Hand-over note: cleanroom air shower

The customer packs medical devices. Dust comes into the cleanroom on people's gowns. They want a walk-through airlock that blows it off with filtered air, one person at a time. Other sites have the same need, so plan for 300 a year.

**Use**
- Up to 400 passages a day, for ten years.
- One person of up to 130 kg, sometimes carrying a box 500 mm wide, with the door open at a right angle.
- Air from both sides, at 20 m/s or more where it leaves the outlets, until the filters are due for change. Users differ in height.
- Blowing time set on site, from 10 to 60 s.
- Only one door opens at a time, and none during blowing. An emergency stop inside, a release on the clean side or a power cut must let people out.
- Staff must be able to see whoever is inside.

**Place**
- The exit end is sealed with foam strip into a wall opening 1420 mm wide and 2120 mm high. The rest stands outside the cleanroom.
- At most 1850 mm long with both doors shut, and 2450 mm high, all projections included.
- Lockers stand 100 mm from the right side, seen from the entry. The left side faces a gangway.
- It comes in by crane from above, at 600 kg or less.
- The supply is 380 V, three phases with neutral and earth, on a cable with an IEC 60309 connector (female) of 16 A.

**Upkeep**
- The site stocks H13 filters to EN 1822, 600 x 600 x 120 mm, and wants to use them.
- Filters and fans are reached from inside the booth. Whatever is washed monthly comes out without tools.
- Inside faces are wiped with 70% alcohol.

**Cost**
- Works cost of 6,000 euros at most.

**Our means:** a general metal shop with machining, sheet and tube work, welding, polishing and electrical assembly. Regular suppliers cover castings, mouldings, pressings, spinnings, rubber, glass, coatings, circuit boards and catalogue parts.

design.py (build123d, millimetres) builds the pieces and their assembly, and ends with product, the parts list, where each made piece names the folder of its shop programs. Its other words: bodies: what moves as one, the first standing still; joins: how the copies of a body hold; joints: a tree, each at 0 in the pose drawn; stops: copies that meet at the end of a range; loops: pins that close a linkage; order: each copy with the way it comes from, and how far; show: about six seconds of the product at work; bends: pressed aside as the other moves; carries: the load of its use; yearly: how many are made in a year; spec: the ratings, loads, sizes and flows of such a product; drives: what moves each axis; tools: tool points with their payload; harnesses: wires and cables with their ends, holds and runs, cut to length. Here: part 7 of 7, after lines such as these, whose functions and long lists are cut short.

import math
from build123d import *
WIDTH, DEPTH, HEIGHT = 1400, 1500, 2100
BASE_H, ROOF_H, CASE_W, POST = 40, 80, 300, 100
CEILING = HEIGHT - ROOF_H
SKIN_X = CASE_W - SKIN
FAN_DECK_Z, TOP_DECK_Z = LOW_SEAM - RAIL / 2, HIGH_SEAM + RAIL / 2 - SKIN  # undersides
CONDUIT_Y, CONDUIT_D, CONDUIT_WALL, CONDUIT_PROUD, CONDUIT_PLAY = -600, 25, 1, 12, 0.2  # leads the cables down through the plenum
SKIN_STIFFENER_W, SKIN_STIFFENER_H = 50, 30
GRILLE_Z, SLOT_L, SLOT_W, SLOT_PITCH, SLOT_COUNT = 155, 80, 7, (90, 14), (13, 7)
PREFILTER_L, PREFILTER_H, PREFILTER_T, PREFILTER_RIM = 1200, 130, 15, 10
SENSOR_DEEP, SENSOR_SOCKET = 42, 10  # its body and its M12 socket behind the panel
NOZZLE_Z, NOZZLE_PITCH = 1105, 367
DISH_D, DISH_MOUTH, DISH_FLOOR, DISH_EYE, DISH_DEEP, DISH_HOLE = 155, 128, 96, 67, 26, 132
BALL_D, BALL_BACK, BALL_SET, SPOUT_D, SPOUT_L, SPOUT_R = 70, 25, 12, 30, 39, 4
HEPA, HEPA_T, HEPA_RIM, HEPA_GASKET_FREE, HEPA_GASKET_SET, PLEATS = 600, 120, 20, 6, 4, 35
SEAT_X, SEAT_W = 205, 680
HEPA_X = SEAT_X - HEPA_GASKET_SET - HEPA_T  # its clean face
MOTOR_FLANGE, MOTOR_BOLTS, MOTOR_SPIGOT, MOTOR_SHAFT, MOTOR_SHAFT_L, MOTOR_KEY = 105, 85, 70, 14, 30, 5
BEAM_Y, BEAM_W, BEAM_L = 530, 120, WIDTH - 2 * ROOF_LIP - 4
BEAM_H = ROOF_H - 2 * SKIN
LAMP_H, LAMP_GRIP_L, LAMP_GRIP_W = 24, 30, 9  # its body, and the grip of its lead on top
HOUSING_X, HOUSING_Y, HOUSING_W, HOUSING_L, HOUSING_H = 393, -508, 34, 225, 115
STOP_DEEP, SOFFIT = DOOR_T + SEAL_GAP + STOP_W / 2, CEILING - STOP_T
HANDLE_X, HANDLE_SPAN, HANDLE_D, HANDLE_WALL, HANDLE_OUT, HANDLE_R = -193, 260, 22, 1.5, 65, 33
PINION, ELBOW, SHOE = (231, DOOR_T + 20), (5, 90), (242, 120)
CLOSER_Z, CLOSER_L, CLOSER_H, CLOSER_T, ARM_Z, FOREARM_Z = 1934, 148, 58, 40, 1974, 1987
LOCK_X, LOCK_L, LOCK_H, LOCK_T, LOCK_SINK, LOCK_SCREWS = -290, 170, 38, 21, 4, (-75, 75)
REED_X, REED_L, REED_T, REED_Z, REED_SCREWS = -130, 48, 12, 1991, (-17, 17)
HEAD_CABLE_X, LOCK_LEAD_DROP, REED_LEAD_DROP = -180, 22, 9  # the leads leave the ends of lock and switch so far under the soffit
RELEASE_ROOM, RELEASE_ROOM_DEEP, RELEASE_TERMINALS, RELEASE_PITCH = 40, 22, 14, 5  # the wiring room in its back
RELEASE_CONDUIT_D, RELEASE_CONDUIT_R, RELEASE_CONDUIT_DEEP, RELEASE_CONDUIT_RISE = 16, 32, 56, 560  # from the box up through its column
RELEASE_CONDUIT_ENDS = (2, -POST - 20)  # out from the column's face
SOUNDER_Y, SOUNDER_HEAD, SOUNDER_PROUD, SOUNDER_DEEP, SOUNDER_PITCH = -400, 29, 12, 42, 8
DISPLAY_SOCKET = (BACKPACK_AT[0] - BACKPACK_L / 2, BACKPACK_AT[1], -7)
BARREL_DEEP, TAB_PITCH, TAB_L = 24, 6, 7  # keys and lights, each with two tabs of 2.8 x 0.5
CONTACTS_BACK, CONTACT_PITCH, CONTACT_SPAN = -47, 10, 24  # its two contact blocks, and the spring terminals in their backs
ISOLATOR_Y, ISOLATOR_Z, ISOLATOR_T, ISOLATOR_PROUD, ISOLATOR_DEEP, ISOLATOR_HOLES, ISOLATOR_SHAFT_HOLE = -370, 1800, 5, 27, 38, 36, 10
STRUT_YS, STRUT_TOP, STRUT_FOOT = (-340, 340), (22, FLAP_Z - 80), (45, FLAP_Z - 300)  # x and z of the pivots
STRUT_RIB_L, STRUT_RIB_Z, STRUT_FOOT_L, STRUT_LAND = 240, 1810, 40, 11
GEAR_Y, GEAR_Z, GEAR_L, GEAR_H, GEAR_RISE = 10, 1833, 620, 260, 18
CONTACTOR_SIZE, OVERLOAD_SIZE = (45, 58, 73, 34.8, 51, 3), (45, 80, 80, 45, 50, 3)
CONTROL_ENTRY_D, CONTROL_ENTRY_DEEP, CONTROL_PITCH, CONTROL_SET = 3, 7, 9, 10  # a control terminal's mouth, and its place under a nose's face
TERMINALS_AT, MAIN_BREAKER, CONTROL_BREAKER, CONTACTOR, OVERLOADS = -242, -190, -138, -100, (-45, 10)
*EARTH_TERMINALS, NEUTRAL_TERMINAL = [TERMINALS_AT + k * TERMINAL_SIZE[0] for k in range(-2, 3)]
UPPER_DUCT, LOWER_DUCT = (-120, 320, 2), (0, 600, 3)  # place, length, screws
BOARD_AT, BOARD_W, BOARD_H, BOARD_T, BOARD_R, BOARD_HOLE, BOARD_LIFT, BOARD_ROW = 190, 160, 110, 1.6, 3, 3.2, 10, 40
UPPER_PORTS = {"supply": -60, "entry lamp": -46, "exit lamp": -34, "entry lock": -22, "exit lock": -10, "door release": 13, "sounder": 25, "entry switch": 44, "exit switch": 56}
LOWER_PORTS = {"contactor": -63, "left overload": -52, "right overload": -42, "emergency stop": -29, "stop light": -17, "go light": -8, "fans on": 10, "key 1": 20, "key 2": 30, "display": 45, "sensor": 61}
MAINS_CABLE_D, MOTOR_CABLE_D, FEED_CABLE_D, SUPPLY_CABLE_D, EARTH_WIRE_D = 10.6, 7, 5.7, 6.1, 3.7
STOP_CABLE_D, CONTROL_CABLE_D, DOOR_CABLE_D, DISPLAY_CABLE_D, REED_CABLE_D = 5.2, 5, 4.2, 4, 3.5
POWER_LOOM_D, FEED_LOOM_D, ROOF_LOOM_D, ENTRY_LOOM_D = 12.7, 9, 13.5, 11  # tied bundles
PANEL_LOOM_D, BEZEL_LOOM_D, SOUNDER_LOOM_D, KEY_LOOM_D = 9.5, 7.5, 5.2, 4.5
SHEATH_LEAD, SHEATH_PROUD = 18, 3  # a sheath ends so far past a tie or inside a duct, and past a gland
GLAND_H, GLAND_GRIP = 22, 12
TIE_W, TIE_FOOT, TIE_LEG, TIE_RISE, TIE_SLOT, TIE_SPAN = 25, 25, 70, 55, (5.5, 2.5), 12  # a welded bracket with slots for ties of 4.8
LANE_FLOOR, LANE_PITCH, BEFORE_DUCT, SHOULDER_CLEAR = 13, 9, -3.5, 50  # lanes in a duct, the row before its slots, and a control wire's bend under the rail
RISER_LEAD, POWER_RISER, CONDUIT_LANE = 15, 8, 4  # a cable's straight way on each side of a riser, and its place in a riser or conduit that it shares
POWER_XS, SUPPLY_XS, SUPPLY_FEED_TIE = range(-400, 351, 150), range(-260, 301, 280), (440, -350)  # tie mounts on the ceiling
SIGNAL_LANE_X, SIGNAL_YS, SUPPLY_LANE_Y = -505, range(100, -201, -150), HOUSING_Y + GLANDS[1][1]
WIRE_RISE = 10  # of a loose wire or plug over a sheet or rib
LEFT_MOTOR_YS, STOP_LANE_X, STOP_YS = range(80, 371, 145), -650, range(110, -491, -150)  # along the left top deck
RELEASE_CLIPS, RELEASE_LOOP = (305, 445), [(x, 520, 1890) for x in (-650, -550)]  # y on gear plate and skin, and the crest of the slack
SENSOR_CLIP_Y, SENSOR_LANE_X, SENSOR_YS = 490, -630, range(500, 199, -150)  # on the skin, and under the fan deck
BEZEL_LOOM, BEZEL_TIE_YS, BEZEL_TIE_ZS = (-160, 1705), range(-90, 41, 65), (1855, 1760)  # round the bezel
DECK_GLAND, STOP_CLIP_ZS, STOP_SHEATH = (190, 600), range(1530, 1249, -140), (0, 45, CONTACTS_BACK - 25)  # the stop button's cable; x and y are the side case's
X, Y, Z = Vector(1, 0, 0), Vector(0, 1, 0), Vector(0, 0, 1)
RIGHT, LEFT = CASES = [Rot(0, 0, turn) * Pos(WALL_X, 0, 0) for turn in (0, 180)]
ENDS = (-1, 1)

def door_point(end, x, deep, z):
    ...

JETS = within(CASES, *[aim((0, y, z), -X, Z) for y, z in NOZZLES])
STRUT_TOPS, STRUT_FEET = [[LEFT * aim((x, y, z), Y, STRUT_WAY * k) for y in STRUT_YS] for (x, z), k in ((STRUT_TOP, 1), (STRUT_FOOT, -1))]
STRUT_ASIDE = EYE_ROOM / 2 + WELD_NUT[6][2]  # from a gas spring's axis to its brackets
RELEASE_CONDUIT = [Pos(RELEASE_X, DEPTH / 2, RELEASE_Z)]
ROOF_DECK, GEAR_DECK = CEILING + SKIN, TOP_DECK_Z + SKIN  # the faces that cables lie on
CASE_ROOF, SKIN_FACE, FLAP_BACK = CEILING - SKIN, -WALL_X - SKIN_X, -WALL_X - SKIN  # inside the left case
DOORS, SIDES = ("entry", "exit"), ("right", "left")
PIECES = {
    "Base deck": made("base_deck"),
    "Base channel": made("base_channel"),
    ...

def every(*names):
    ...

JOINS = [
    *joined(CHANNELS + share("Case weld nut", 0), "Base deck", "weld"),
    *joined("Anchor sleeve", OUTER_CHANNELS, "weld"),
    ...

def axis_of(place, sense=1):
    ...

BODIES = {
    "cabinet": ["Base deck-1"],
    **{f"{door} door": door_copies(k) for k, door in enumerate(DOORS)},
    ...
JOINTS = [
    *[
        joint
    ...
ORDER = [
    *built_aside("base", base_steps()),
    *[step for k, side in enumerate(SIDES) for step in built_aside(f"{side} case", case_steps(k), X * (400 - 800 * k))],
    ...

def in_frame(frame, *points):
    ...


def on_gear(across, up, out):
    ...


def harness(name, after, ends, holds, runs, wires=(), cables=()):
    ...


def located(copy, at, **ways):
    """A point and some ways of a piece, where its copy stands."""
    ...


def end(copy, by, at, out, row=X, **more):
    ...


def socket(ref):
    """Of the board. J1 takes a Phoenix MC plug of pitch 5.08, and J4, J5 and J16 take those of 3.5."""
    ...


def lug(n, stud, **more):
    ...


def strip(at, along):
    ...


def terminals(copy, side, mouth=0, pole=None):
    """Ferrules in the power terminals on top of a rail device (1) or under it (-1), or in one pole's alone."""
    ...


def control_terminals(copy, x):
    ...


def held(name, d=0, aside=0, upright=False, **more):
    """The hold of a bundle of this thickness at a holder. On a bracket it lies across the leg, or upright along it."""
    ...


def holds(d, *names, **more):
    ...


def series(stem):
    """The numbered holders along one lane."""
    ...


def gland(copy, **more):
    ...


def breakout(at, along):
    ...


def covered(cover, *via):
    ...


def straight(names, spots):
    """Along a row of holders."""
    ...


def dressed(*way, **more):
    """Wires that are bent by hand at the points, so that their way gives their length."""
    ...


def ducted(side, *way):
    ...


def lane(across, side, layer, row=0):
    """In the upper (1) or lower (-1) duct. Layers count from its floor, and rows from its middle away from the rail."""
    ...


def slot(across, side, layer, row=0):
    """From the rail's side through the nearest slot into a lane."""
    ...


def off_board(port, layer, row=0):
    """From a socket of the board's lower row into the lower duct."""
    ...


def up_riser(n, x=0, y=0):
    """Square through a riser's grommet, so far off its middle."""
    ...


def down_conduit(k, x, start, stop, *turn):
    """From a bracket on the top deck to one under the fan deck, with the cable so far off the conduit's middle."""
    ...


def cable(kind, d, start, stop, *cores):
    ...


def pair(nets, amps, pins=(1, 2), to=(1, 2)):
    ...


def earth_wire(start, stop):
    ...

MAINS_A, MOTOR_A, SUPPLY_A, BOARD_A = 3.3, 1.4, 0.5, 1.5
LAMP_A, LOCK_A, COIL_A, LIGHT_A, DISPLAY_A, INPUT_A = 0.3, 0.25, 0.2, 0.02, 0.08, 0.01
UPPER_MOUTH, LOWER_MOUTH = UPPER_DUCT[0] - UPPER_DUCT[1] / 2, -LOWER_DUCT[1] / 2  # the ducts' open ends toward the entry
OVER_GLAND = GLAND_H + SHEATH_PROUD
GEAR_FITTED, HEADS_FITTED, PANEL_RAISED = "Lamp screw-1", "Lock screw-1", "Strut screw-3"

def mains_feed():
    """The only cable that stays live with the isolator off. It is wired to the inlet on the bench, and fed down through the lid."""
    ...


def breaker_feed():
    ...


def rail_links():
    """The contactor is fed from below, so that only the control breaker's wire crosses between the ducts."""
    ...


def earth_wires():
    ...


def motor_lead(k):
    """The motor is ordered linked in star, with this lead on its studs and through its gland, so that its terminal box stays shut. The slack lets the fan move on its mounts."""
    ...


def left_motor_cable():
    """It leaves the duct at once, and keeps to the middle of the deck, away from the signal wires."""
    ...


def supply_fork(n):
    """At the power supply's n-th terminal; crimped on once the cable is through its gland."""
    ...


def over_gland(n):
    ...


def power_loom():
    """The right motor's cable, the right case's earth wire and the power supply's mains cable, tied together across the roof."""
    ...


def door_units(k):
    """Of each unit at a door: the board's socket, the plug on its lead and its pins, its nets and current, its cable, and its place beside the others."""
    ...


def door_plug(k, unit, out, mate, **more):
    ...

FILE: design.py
def door_lead(k, unit):
    """The unit's own lead, with its plug under a hatch. Those of lock and switch rise through the head stop and cross the roof beam, and then get their housings."""
    door, e = DOORS[k], ENDS[k]
    _, _, pins, nets, amps, (kind, d), aside = door_units(k)[unit]
    copy, at, out, (first, second, tail) = {  # and the lengths to each tie and to the plug
        "lamp": ("Lamp body", (-LAMP_GRIP_L / 2, 0, LAMP_H + LAMP_GRIP_W / 2), -X, (120, 111, 61)),
        "lock": ("Lock magnet", (LOCK_L / 2, 0, -LOCK_LEAD_DROP), X, (122, 340, 65)),
        "switch": ("Reed switch", (-REED_L / 2, 0, REED_LEAD_DROP), -X, (112, 345, 59)),
    }[unit]
    ends = {"unit": end(f"{copy}-{k + 1}", "lead", at, out, Y), "plug": door_plug(k, unit, X, f"Roof loom.{door} {unit}")}
    grips = {"tie": held(f"{door} leads", d, DOOR_CABLE_D * aside * e)}
    if unit == "lamp":
        grips["first tie"] = held(f"{door} lamp", d)
        way = ["unit", first, "first tie", second]
    else:
        x, z = HEAD_CABLE_X - out.X * DOOR_CABLE_D / 2, ROOF_DECK + BEAM_H / 2
        grips["first tie"] = held(f"{door} head", d, out.X * DOOR_CABLE_D / 2, upright=True)
        ends["plug"]["fitted_in_place"] = True
        way = ["unit", first, *[door_point(e, x, STOP_DEEP, up) for up in (SOFFIT, CEILING)], "first tie", second, *[Vector(x, e * (BEAM_Y + n * BEAM_W / 2), z) for n in (1, -1)]]
    return harness(f"{door.title()} {unit} lead", HEADS_FITTED, ends, grips, [[*way, "tie", tail, "plug"]], cables=[cable(kind, d, "unit", "plug", *pair(nets, amps, to=pins))])


def roof_loom():
    """24 V from the power supply to the board, and the board's cables to the lamp, lock and switch of each door."""
    to_riser = {"J1": 185, "J2": 180, "J3": 175, "J4": 160, "J5": 155, "J9": 140, "J10": 140}
    to_plug = {"lamp": 72, "switch": 69, "lock": 76}
    signal, supply = series("signal"), series("supply")
    ends = {**{ref: socket(ref) for ref in to_riser}, "sheath": over_gland(2), "0 V": supply_fork(5), "24 V": supply_fork(6)}
    grips = holds(ROOF_LOOM_D, "signal riser", upright=True) | holds(ENTRY_LOOM_D, *signal, "entry sockets") | holds(2 * DOOR_CABLE_D, "exit sockets") | holds(SUPPLY_CABLE_D, *supply)
    grips["gland"] = gland("Supply gland-2", after="@roof lid")
    runs = [
        *[[ref, length, "signal riser"] for ref, length in to_riser.items()],
        covered("ties", "signal riser", 262, *up_riser(1, y=DOOR_CABLE_D), "exit sockets"),
        covered("ties", "signal riser", 230, *up_riser(1, y=-SUPPLY_CABLE_D), *straight(signal, SIGNAL_YS), 210, "entry sockets"),
        ["entry sockets", 155, *straight(supply, SUPPLY_XS), 140, "gland", OVER_GLAND - GLAND_GRIP, "sheath", 100, "0 V"],
        ["sheath", 105, "24 V"],
    ]
    cores = pair(("VIN", "GND"), BOARD_A)
    wires = [(net, f"sheath.{pin}", f"{fork}.1", f"1 mm2 {colour}", amps) for (net, pin, _, colour, amps), fork in zip(cores, ("24 V", "0 V"))]
    cables = [cable("2x1 cable", SUPPLY_CABLE_D, "J1", "sheath", *cores)]
    for k, door in enumerate(DOORS):
        for unit, (ref, _, pins, nets, amps, kind, _) in door_units(k).items():
            name = f"{door} {unit}"
            ends[name] = door_plug(k, unit, -X, f"{door.title()} {unit} lead.plug")
            runs.append([f"{door} sockets", to_plug[unit], name])
            cables.append(cable(*kind, ref, name, *pair(nets, amps, to=pins)))
    return harness("Roof loom", GEAR_FITTED, ends, grips, runs, wires, cables)


def control_wires():
    """The contactor's coil and auxiliary contact, and both overload contacts. They share the duct with mains wires, so they are insulated for 600 V, and lie in its front."""
    layer = 4
    circuits = {
        "contactor": ("J16", ("COIL", "CONTACTOR_LOW"), COIL_A, "Contactor-1", CONTACTOR, -CONTROL_PITCH),
        "fans on": ("J17", ("FANS_ON_IN", "+24V"), INPUT_A, "Contactor-1", CONTACTOR, CONTROL_PITCH),
        "left overload": ("J15", ("CHAIN", "COIL"), COIL_A, "Overload relay-1", OVERLOADS[0], 0),
        "right overload": ("J14", ("SAFE", "CHAIN"), COIL_A, "Overload relay-2", OVERLOADS[1], 0),
    }
    ends, wires = {}, []
    runs = [ducted(-1, "board", "rail")]
    for name, (ref, nets, amps, copy, across, x) in circuits.items():
        ends |= {ref: socket(ref), name: control_terminals(copy, x)}
        over_shoulder = Vector(ends[name]["at"].X, GEAR_Y + across + x, GEAR_Z - SHOULDER_CLEAR)
        runs += [dressed(ref, *off_board(name, layer), "board"), dressed("rail", *slot(across + x, -1, layer)[::-1], over_shoulder, name)]
        wires += [(net, f"{ref}.{pin}", f"{name}.{pin}", "0.5 mm2 dark blue 600 V", amps) for pin, net in enumerate(nets, 1)]
    forks = {"board": BOARD_AT - BOARD_W / 2, "rail": OVERLOADS[1] + OVERLOAD_SIZE[0] / 2}
    return harness("Control wires", GEAR_FITTED, ends, {name: breakout(lane(across, -1, layer), Y) for name, across in forks.items()}, runs, wires)

def panel_loom():
    """It crosses to the control panel along the hinge, where the whole span takes up the twist. The panel's end is tied and plugged while the panel stands open."""
    raised, side, foot = {"after": PANEL_RAISED}, series("bezel side"), series("bezel foot")
    units = {  # socket, copy, nets, current, wire, colours, and the tie and length of its branch
        "stop light": ("J18", "Stop light-1", ("+24V", "STOP_LIGHT_LOW"), LIGHT_A, "AWG22", ("red", "black"), side[0], 120),
        "go light": ("J19", "Go light-1", ("+24V", "GO_LIGHT_LOW"), LIGHT_A, "AWG22", ("red", "grey"), foot[2], 145),
        "key 1": ("J11", "Touch key-1", ("KEY1_IN", "GND"), INPUT_A, "AWG24", ("white", "black"), foot[0], 105),
        "key 2": ("J12", "Touch key-2", ("KEY2_IN", "GND"), INPUT_A, "AWG24", ("violet", "black"), foot[1], 95),
    }
    ends = {
        "J8": socket("J8"),
        "J20": socket("J20"),
        "terminal": terminals("Earth terminal-4", 1),
        "display": end("Display board-1", "JST PH 4", DISPLAY_SOCKET, -X, Y, **raised),
        "sounder": end("Sounder-1", "ferrule", (0, 0, -SOUNDER_DEEP), -Z, pitch=SOUNDER_PITCH, **raised),
        "stud": lug(4, "Bonding stud-3", **raised),
    }
    grips = holds(BEZEL_LOOM_D, *series("loom")) | holds(SOUNDER_LOOM_D, "loom branch") | holds(PANEL_LOOM_D, "loom corner", "hinge case") | holds(PANEL_LOOM_D, "hinge panel", **raised)
    grips |= holds(BEZEL_LOOM_D, side[0], **raised) | holds(KEY_LOOM_D, *side[1:], *foot, **raised) | holds(SOUNDER_LOOM_D, *series("sounder"), **raised)
    grips |= holds(EARTH_WIRE_D, "panel earth") | {"duct": breakout(lane(-LOWER_MOUTH - SHEATH_LEAD, -1, 1), Y)}
    over_rib = Vector(FLAP_BACK - WIRE_RISE, STRUT_YS[0] + STRUT_ASIDE, STRUT_RIB_Z + STRUT_RIB_L / 2 + WIRE_RISE)
    sounder = BOARD_AT + UPPER_PORTS["sounder"]
    runs = [
        ducted(-1, "J20", *off_board("display", 3), "duct"),
        covered("braid", "duct", 95, "loom 1", 101, "loom 2", 140, "loom corner", 175, "hinge case", 430, "hinge panel"),
        ducted(1, "terminal", *slot(EARTH_TERMINALS[3], 1, 0), lane(UPPER_MOUTH + UPPER_DUCT[1], 1, 0), "panel earth"),
        dressed("panel earth", "loom branch"),
        dressed("J8", on_gear(sounder, BOARD_ROW, LANE_FLOOR + 2 * LANE_PITCH), lane(sounder, 1, 0), "loom branch"),
        covered("ties", "loom branch", 122, "loom corner"),
        covered("ties", "hinge panel", 105, side[0]),
        dressed(*side, Vector(grips[side[1]]["at"].X, *BEZEL_LOOM), *foot, cover="ties"),
        [side[0], 140, "display"],
        covered("ties", "hinge panel", 150, "sounder 1", 185, over_rib, "sounder 2"),
        ["sounder 2", 150, "sounder"],
        ["sounder 2", 165, "stud"],
    ]
    wires = [earth_wire("terminal", "stud"), ("+24V", "J8.1", "sounder.1", "AWG22 red", LIGHT_A), ("SOUNDER_LOW", "J8.2", "sounder.2", "AWG22 black", LIGHT_A)]
    for name, (ref, copy, nets, amps, size, colours, tie, length) in units.items():
        ends |= {ref: socket(ref), name: end(copy, "spade 2.8", (0, 0, -BARREL_DEEP), -Z, pitch=TAB_PITCH, **raised)}
        runs += [ducted(-1, ref, *off_board(name, 2), "duct"), [tie, length, name]]
        wires += [(net, f"{ref}.{pin}", f"{name}.{pin}", f"{size} {colour}", amps) for pin, (net, colour) in enumerate(zip(nets, colours), 1)]
    # The display's socket has the usual order GND, 5 V, SDA, SCL; each bus line is twisted with a supply line
    cores = [("GND", "1", "1", "white", DISPLAY_A), ("SDA", "4", "3", "brown", INPUT_A), ("+5V", "2", "2", "green", DISPLAY_A), ("SCL", "3", "4", "yellow", INPUT_A)]
    return harness("Panel loom", GEAR_FITTED, ends, grips, runs, wires, [cable("4x0.14 twisted pair flex cable", DISPLAY_CABLE_D, "J20", "display", *cores)])


def stop_cable():
    """Its gland seals the clean plenum. Its last stretch lets the contact blocks be wired in the hand, before they are clipped on."""
    contacts, deck, wall = "Emergency stop contacts-1", series("stop deck"), series("stop wall")
    ends = {
        "J13": socket("J13"),
        "sheath": strip(**located(contacts, STOP_SHEATH, along=-Y)),
        **{name: end(contacts, "ferrule", (0, k * CONTACT_SPAN / 2, CONTACTS_BACK), -Z, pitch=CONTACT_PITCH, fitted_in_place=True) for name, k in (("upper", 1), ("lower", -1))},
    }
    runs = [
        ["J13", 200, *slot(BOARD_AT + LOWER_PORTS["emergency stop"], -1, 3, 2), *straight(deck, STOP_YS), 160, "gland"],
        ["gland", 142, *straight(wall, STOP_CLIP_ZS), 205, "sheath", 44, "upper"],
        ["sheath", 70, "lower"],
    ]
    circuits = (("STOP_IN", "white", INPUT_A, "upper.1"), ("LOCKS", "brown", INPUT_A, "lower.1"), ("+24V", "red", 2 * LOCK_A + COIL_A, "upper.2"), ("SAFE", "black", 2 * LOCK_A + COIL_A, "lower.2"))
    cores = [(net, str(pin), str(pin), colour, amps) for pin, (net, colour, amps, _) in enumerate(circuits, 1)]
    wires = [(net, f"sheath.{pin}", to, f"0.34 mm2 {colour}", amps) for pin, (net, colour, amps, to) in enumerate(circuits, 1)]
    grips = holds(STOP_CABLE_D, *deck, *wall) | {"gland": gland("Deck gland-1")}
    return harness("Stop cable", GEAR_FITTED, ends, grips, runs, wires, [cable("4x0.34 cable", STOP_CABLE_D, "J13", "sheath", *cores)])


def release_cable():
    """Pushed through its conduit. Its slack over the top deck lets the box be wired in the hand."""
    deep, rise, cut = RELEASE_CONDUIT_DEEP, RELEASE_CONDUIT_RISE, RELEASE_CONDUIT_R * (1 - math.sqrt(0.5))
    way = in_frame(RELEASE_CONDUIT[0], (0, RELEASE_CONDUIT_ENDS[1], rise), (0, -deep - cut, rise - cut), (0, -deep, rise / 2), (0, cut - deep, cut))
    ends = {"J6": socket("J6"), "box": end("Door release box-1", "ferrule", (0, 0, RELEASE_TERMINALS), -Z, pitch=RELEASE_PITCH)}
    runs = [["J6", 130, "release 1", 143, "release 2", 1060, *RELEASE_LOOP, *way, "box"]]
    cables = [cable("2x0.5 cable", CONTROL_CABLE_D, "J6", "box", *pair(("LOCKS", "SAFE"), 2 * LOCK_A, (1, 3)))]
    return harness("Release cable", GEAR_FITTED, ends, holds(CONTROL_CABLE_D, *series("release")), runs, cables=cables)


def sensor_cable():
    """A moulded cordset, cut to length. It shares the motor's conduit, so it is screened; the screen joins the 0 V core at the board's plug.

    Its slack over the fan lets the return panel stand off while it is plugged.
    """
    ends = {"J21": socket("J21"), "sensor": end("Beam sensor-1", "M12 4", (0, 0, -SENSOR_DEEP - SENSOR_SOCKET), -Z)}
    grips = holds(CONTROL_CABLE_D, "sensor skin", "sensor conduit", *series("sensor"))
    lane_z = FAN_DECK_Z - TIE_RISE
    runs = [
        ["J21", 325, *slot(BOARD_AT + LOWER_PORTS["sensor"], -1, 4, -1), "sensor skin", 150, "sensor conduit"],
        down_conduit(1, CONDUIT_LANE, "sensor conduit", "sensor 1", Vector(SENSOR_LANE_X, -CONDUIT_Y, lane_z)),
        [*straight(series("sensor"), SENSOR_YS), 360, Vector(SENSOR_LANE_X, 0, lane_z), "sensor"],
    ]
    cores = [("+24V", "1", "1", "brown", LIGHT_A), ("GND", "2", "3", "blue", LIGHT_A), ("BEAM_IN", "3", "4", "black", INPUT_A)]  # IEC 60947-5-2
    return harness("Sensor cable", GEAR_FITTED, ends, grips, runs, cables=[cable("3x0.25 screened cable", CONTROL_CABLE_D, "J21", "sensor", *cores)])


HARNESSES = [
    mains_feed(),
    breaker_feed(),
    *rail_links(),
    *earth_wires(),
    power_loom(),
    left_motor_cable(),
    *[motor_lead(k) for k in (0, 1)],
    roof_loom(),
    *[door_lead(k, unit) for k in (0, 1) for unit in door_units(k)],
    control_wires(),
    panel_loom(),
    sensor_cable(),
    stop_cable(),
    release_cable(),
]


product = {
    "name": "stainless steel cleanroom air shower",
    "yearly": 300,
    "pieces": PIECES,
    "bodies": BODIES,
    "joins": JOINS,
    "joints": JOINTS,
    "loops": [{"between": [f"{door} closer forearm", "cabinet"], "at": list(door_point(e, *SHOE, FOREARM_Z)), "axis": [0, 0, 1]} for door, e in zip(DOORS, ENDS)]
    + [{"between": [f"gas spring rod {n}", "cabinet"], **axis_of(foot)} for n, foot in enumerate(STRUT_FEET, 1)],
    "stops": [{"joint": f"{door} door", "at": 0, "between": [f"Lock armature-{k}", f"Lock magnet-{k}"]} for k, door in enumerate(DOORS, 1)],
    "drives": [{"joint": f"{side} fan", "by": [f"Motor housing-{k + 1}", f"Motor shaft-{k + 1}"], "rated": 1.88, "peak": 4.1, "speed": 2800 * 6, "brake": False} for k, side in enumerate(SIDES)],
    "tools": [{"on": "Base deck-1", "at": [0, 0, BASE_H], "payload_kg": 150}],
    "bends": [[copy, "Base deck-1"] for copy in every("Door sweep")],
    "carries": [{"on": ["Base deck-1"], "newtons": 1500}],
    "harnesses": HARNESSES,
    "order": ORDER,
    "show": [
        {"move": {"isolator": 60, "entry door": 90}, "seconds": 1.2},
        {"light": True, "seconds": 0.3},
        {"move": {"entry door": 0}, "seconds": 1},
        {"move": {f"nozzle {n + 1}.tilt": 20 * (n % 3 - 1) for n in range(len(JETS)) if n % 3 != 1}, "seconds": 0.6},
        {"move": {"right fan": 2160, "left fan": 2160}, "seconds": 1.6, "steady": True},
        {"move": {"exit door": 90}, "seconds": 1.2},
        {"move": {"exit door": 0}, "seconds": 1},
    ],
    "spec": {
        "size": [WIDTH + ISOLATOR_PROUD, DEPTH + 2 * HANDLE_OUT + HANDLE_D, HEIGHT + HOUSING_H],
        "grams": 500000,
        "volts": 380,
        "watts": 1250,
        "rpm": 2800,
        "range_c": [5, 40],
        "mates": [[copy, face] for name, face in (("Motor plate", f"PCD {MOTOR_BOLTS}"), ("Eye weld nut", "M12"), ("Filter seat", f"HEPA filter {HEPA} x {HEPA}")) for copy in every(name)],
        "loads": [{"on": eye, "newtons": 1250, "way": list(Z)} for eye in every("Eye bolt")],  # the booth on four plumb slings from a spreader
        # Each fan moves about 585 m3/h against 800 Pa, which is 70% of its wheel's Euler pressure:
        # grille and prefilter 60, guard 15, outlet 125, clean HEPA filter 125, and 475 for nine jets of 25.5 m/s
        # On each side: from the prefilter through the fan to the HEPA filter, and from there to the middle nozzle
        "flows": [
            {"of": "air", "bar": 0.007, "in": list(inlet), "out": list(outlet), "bore": bore}
            for case in CASES
            for inlet, outlet, bore in (
                (*in_frame(case, (4 * PREFILTER_T, 0, GRILLE_Z), ((SEAT_X + SKIN_X - SKIN_STIFFENER_H) / 2, 0, NOZZLE_Z)), 60),
                (*in_frame(case, (HEPA_X, 0, NOZZLE_Z), (DISH_DEEP / 2, 0, NOZZLE_Z)), SPOUT_D - 2),
            )
        ],
    },
}
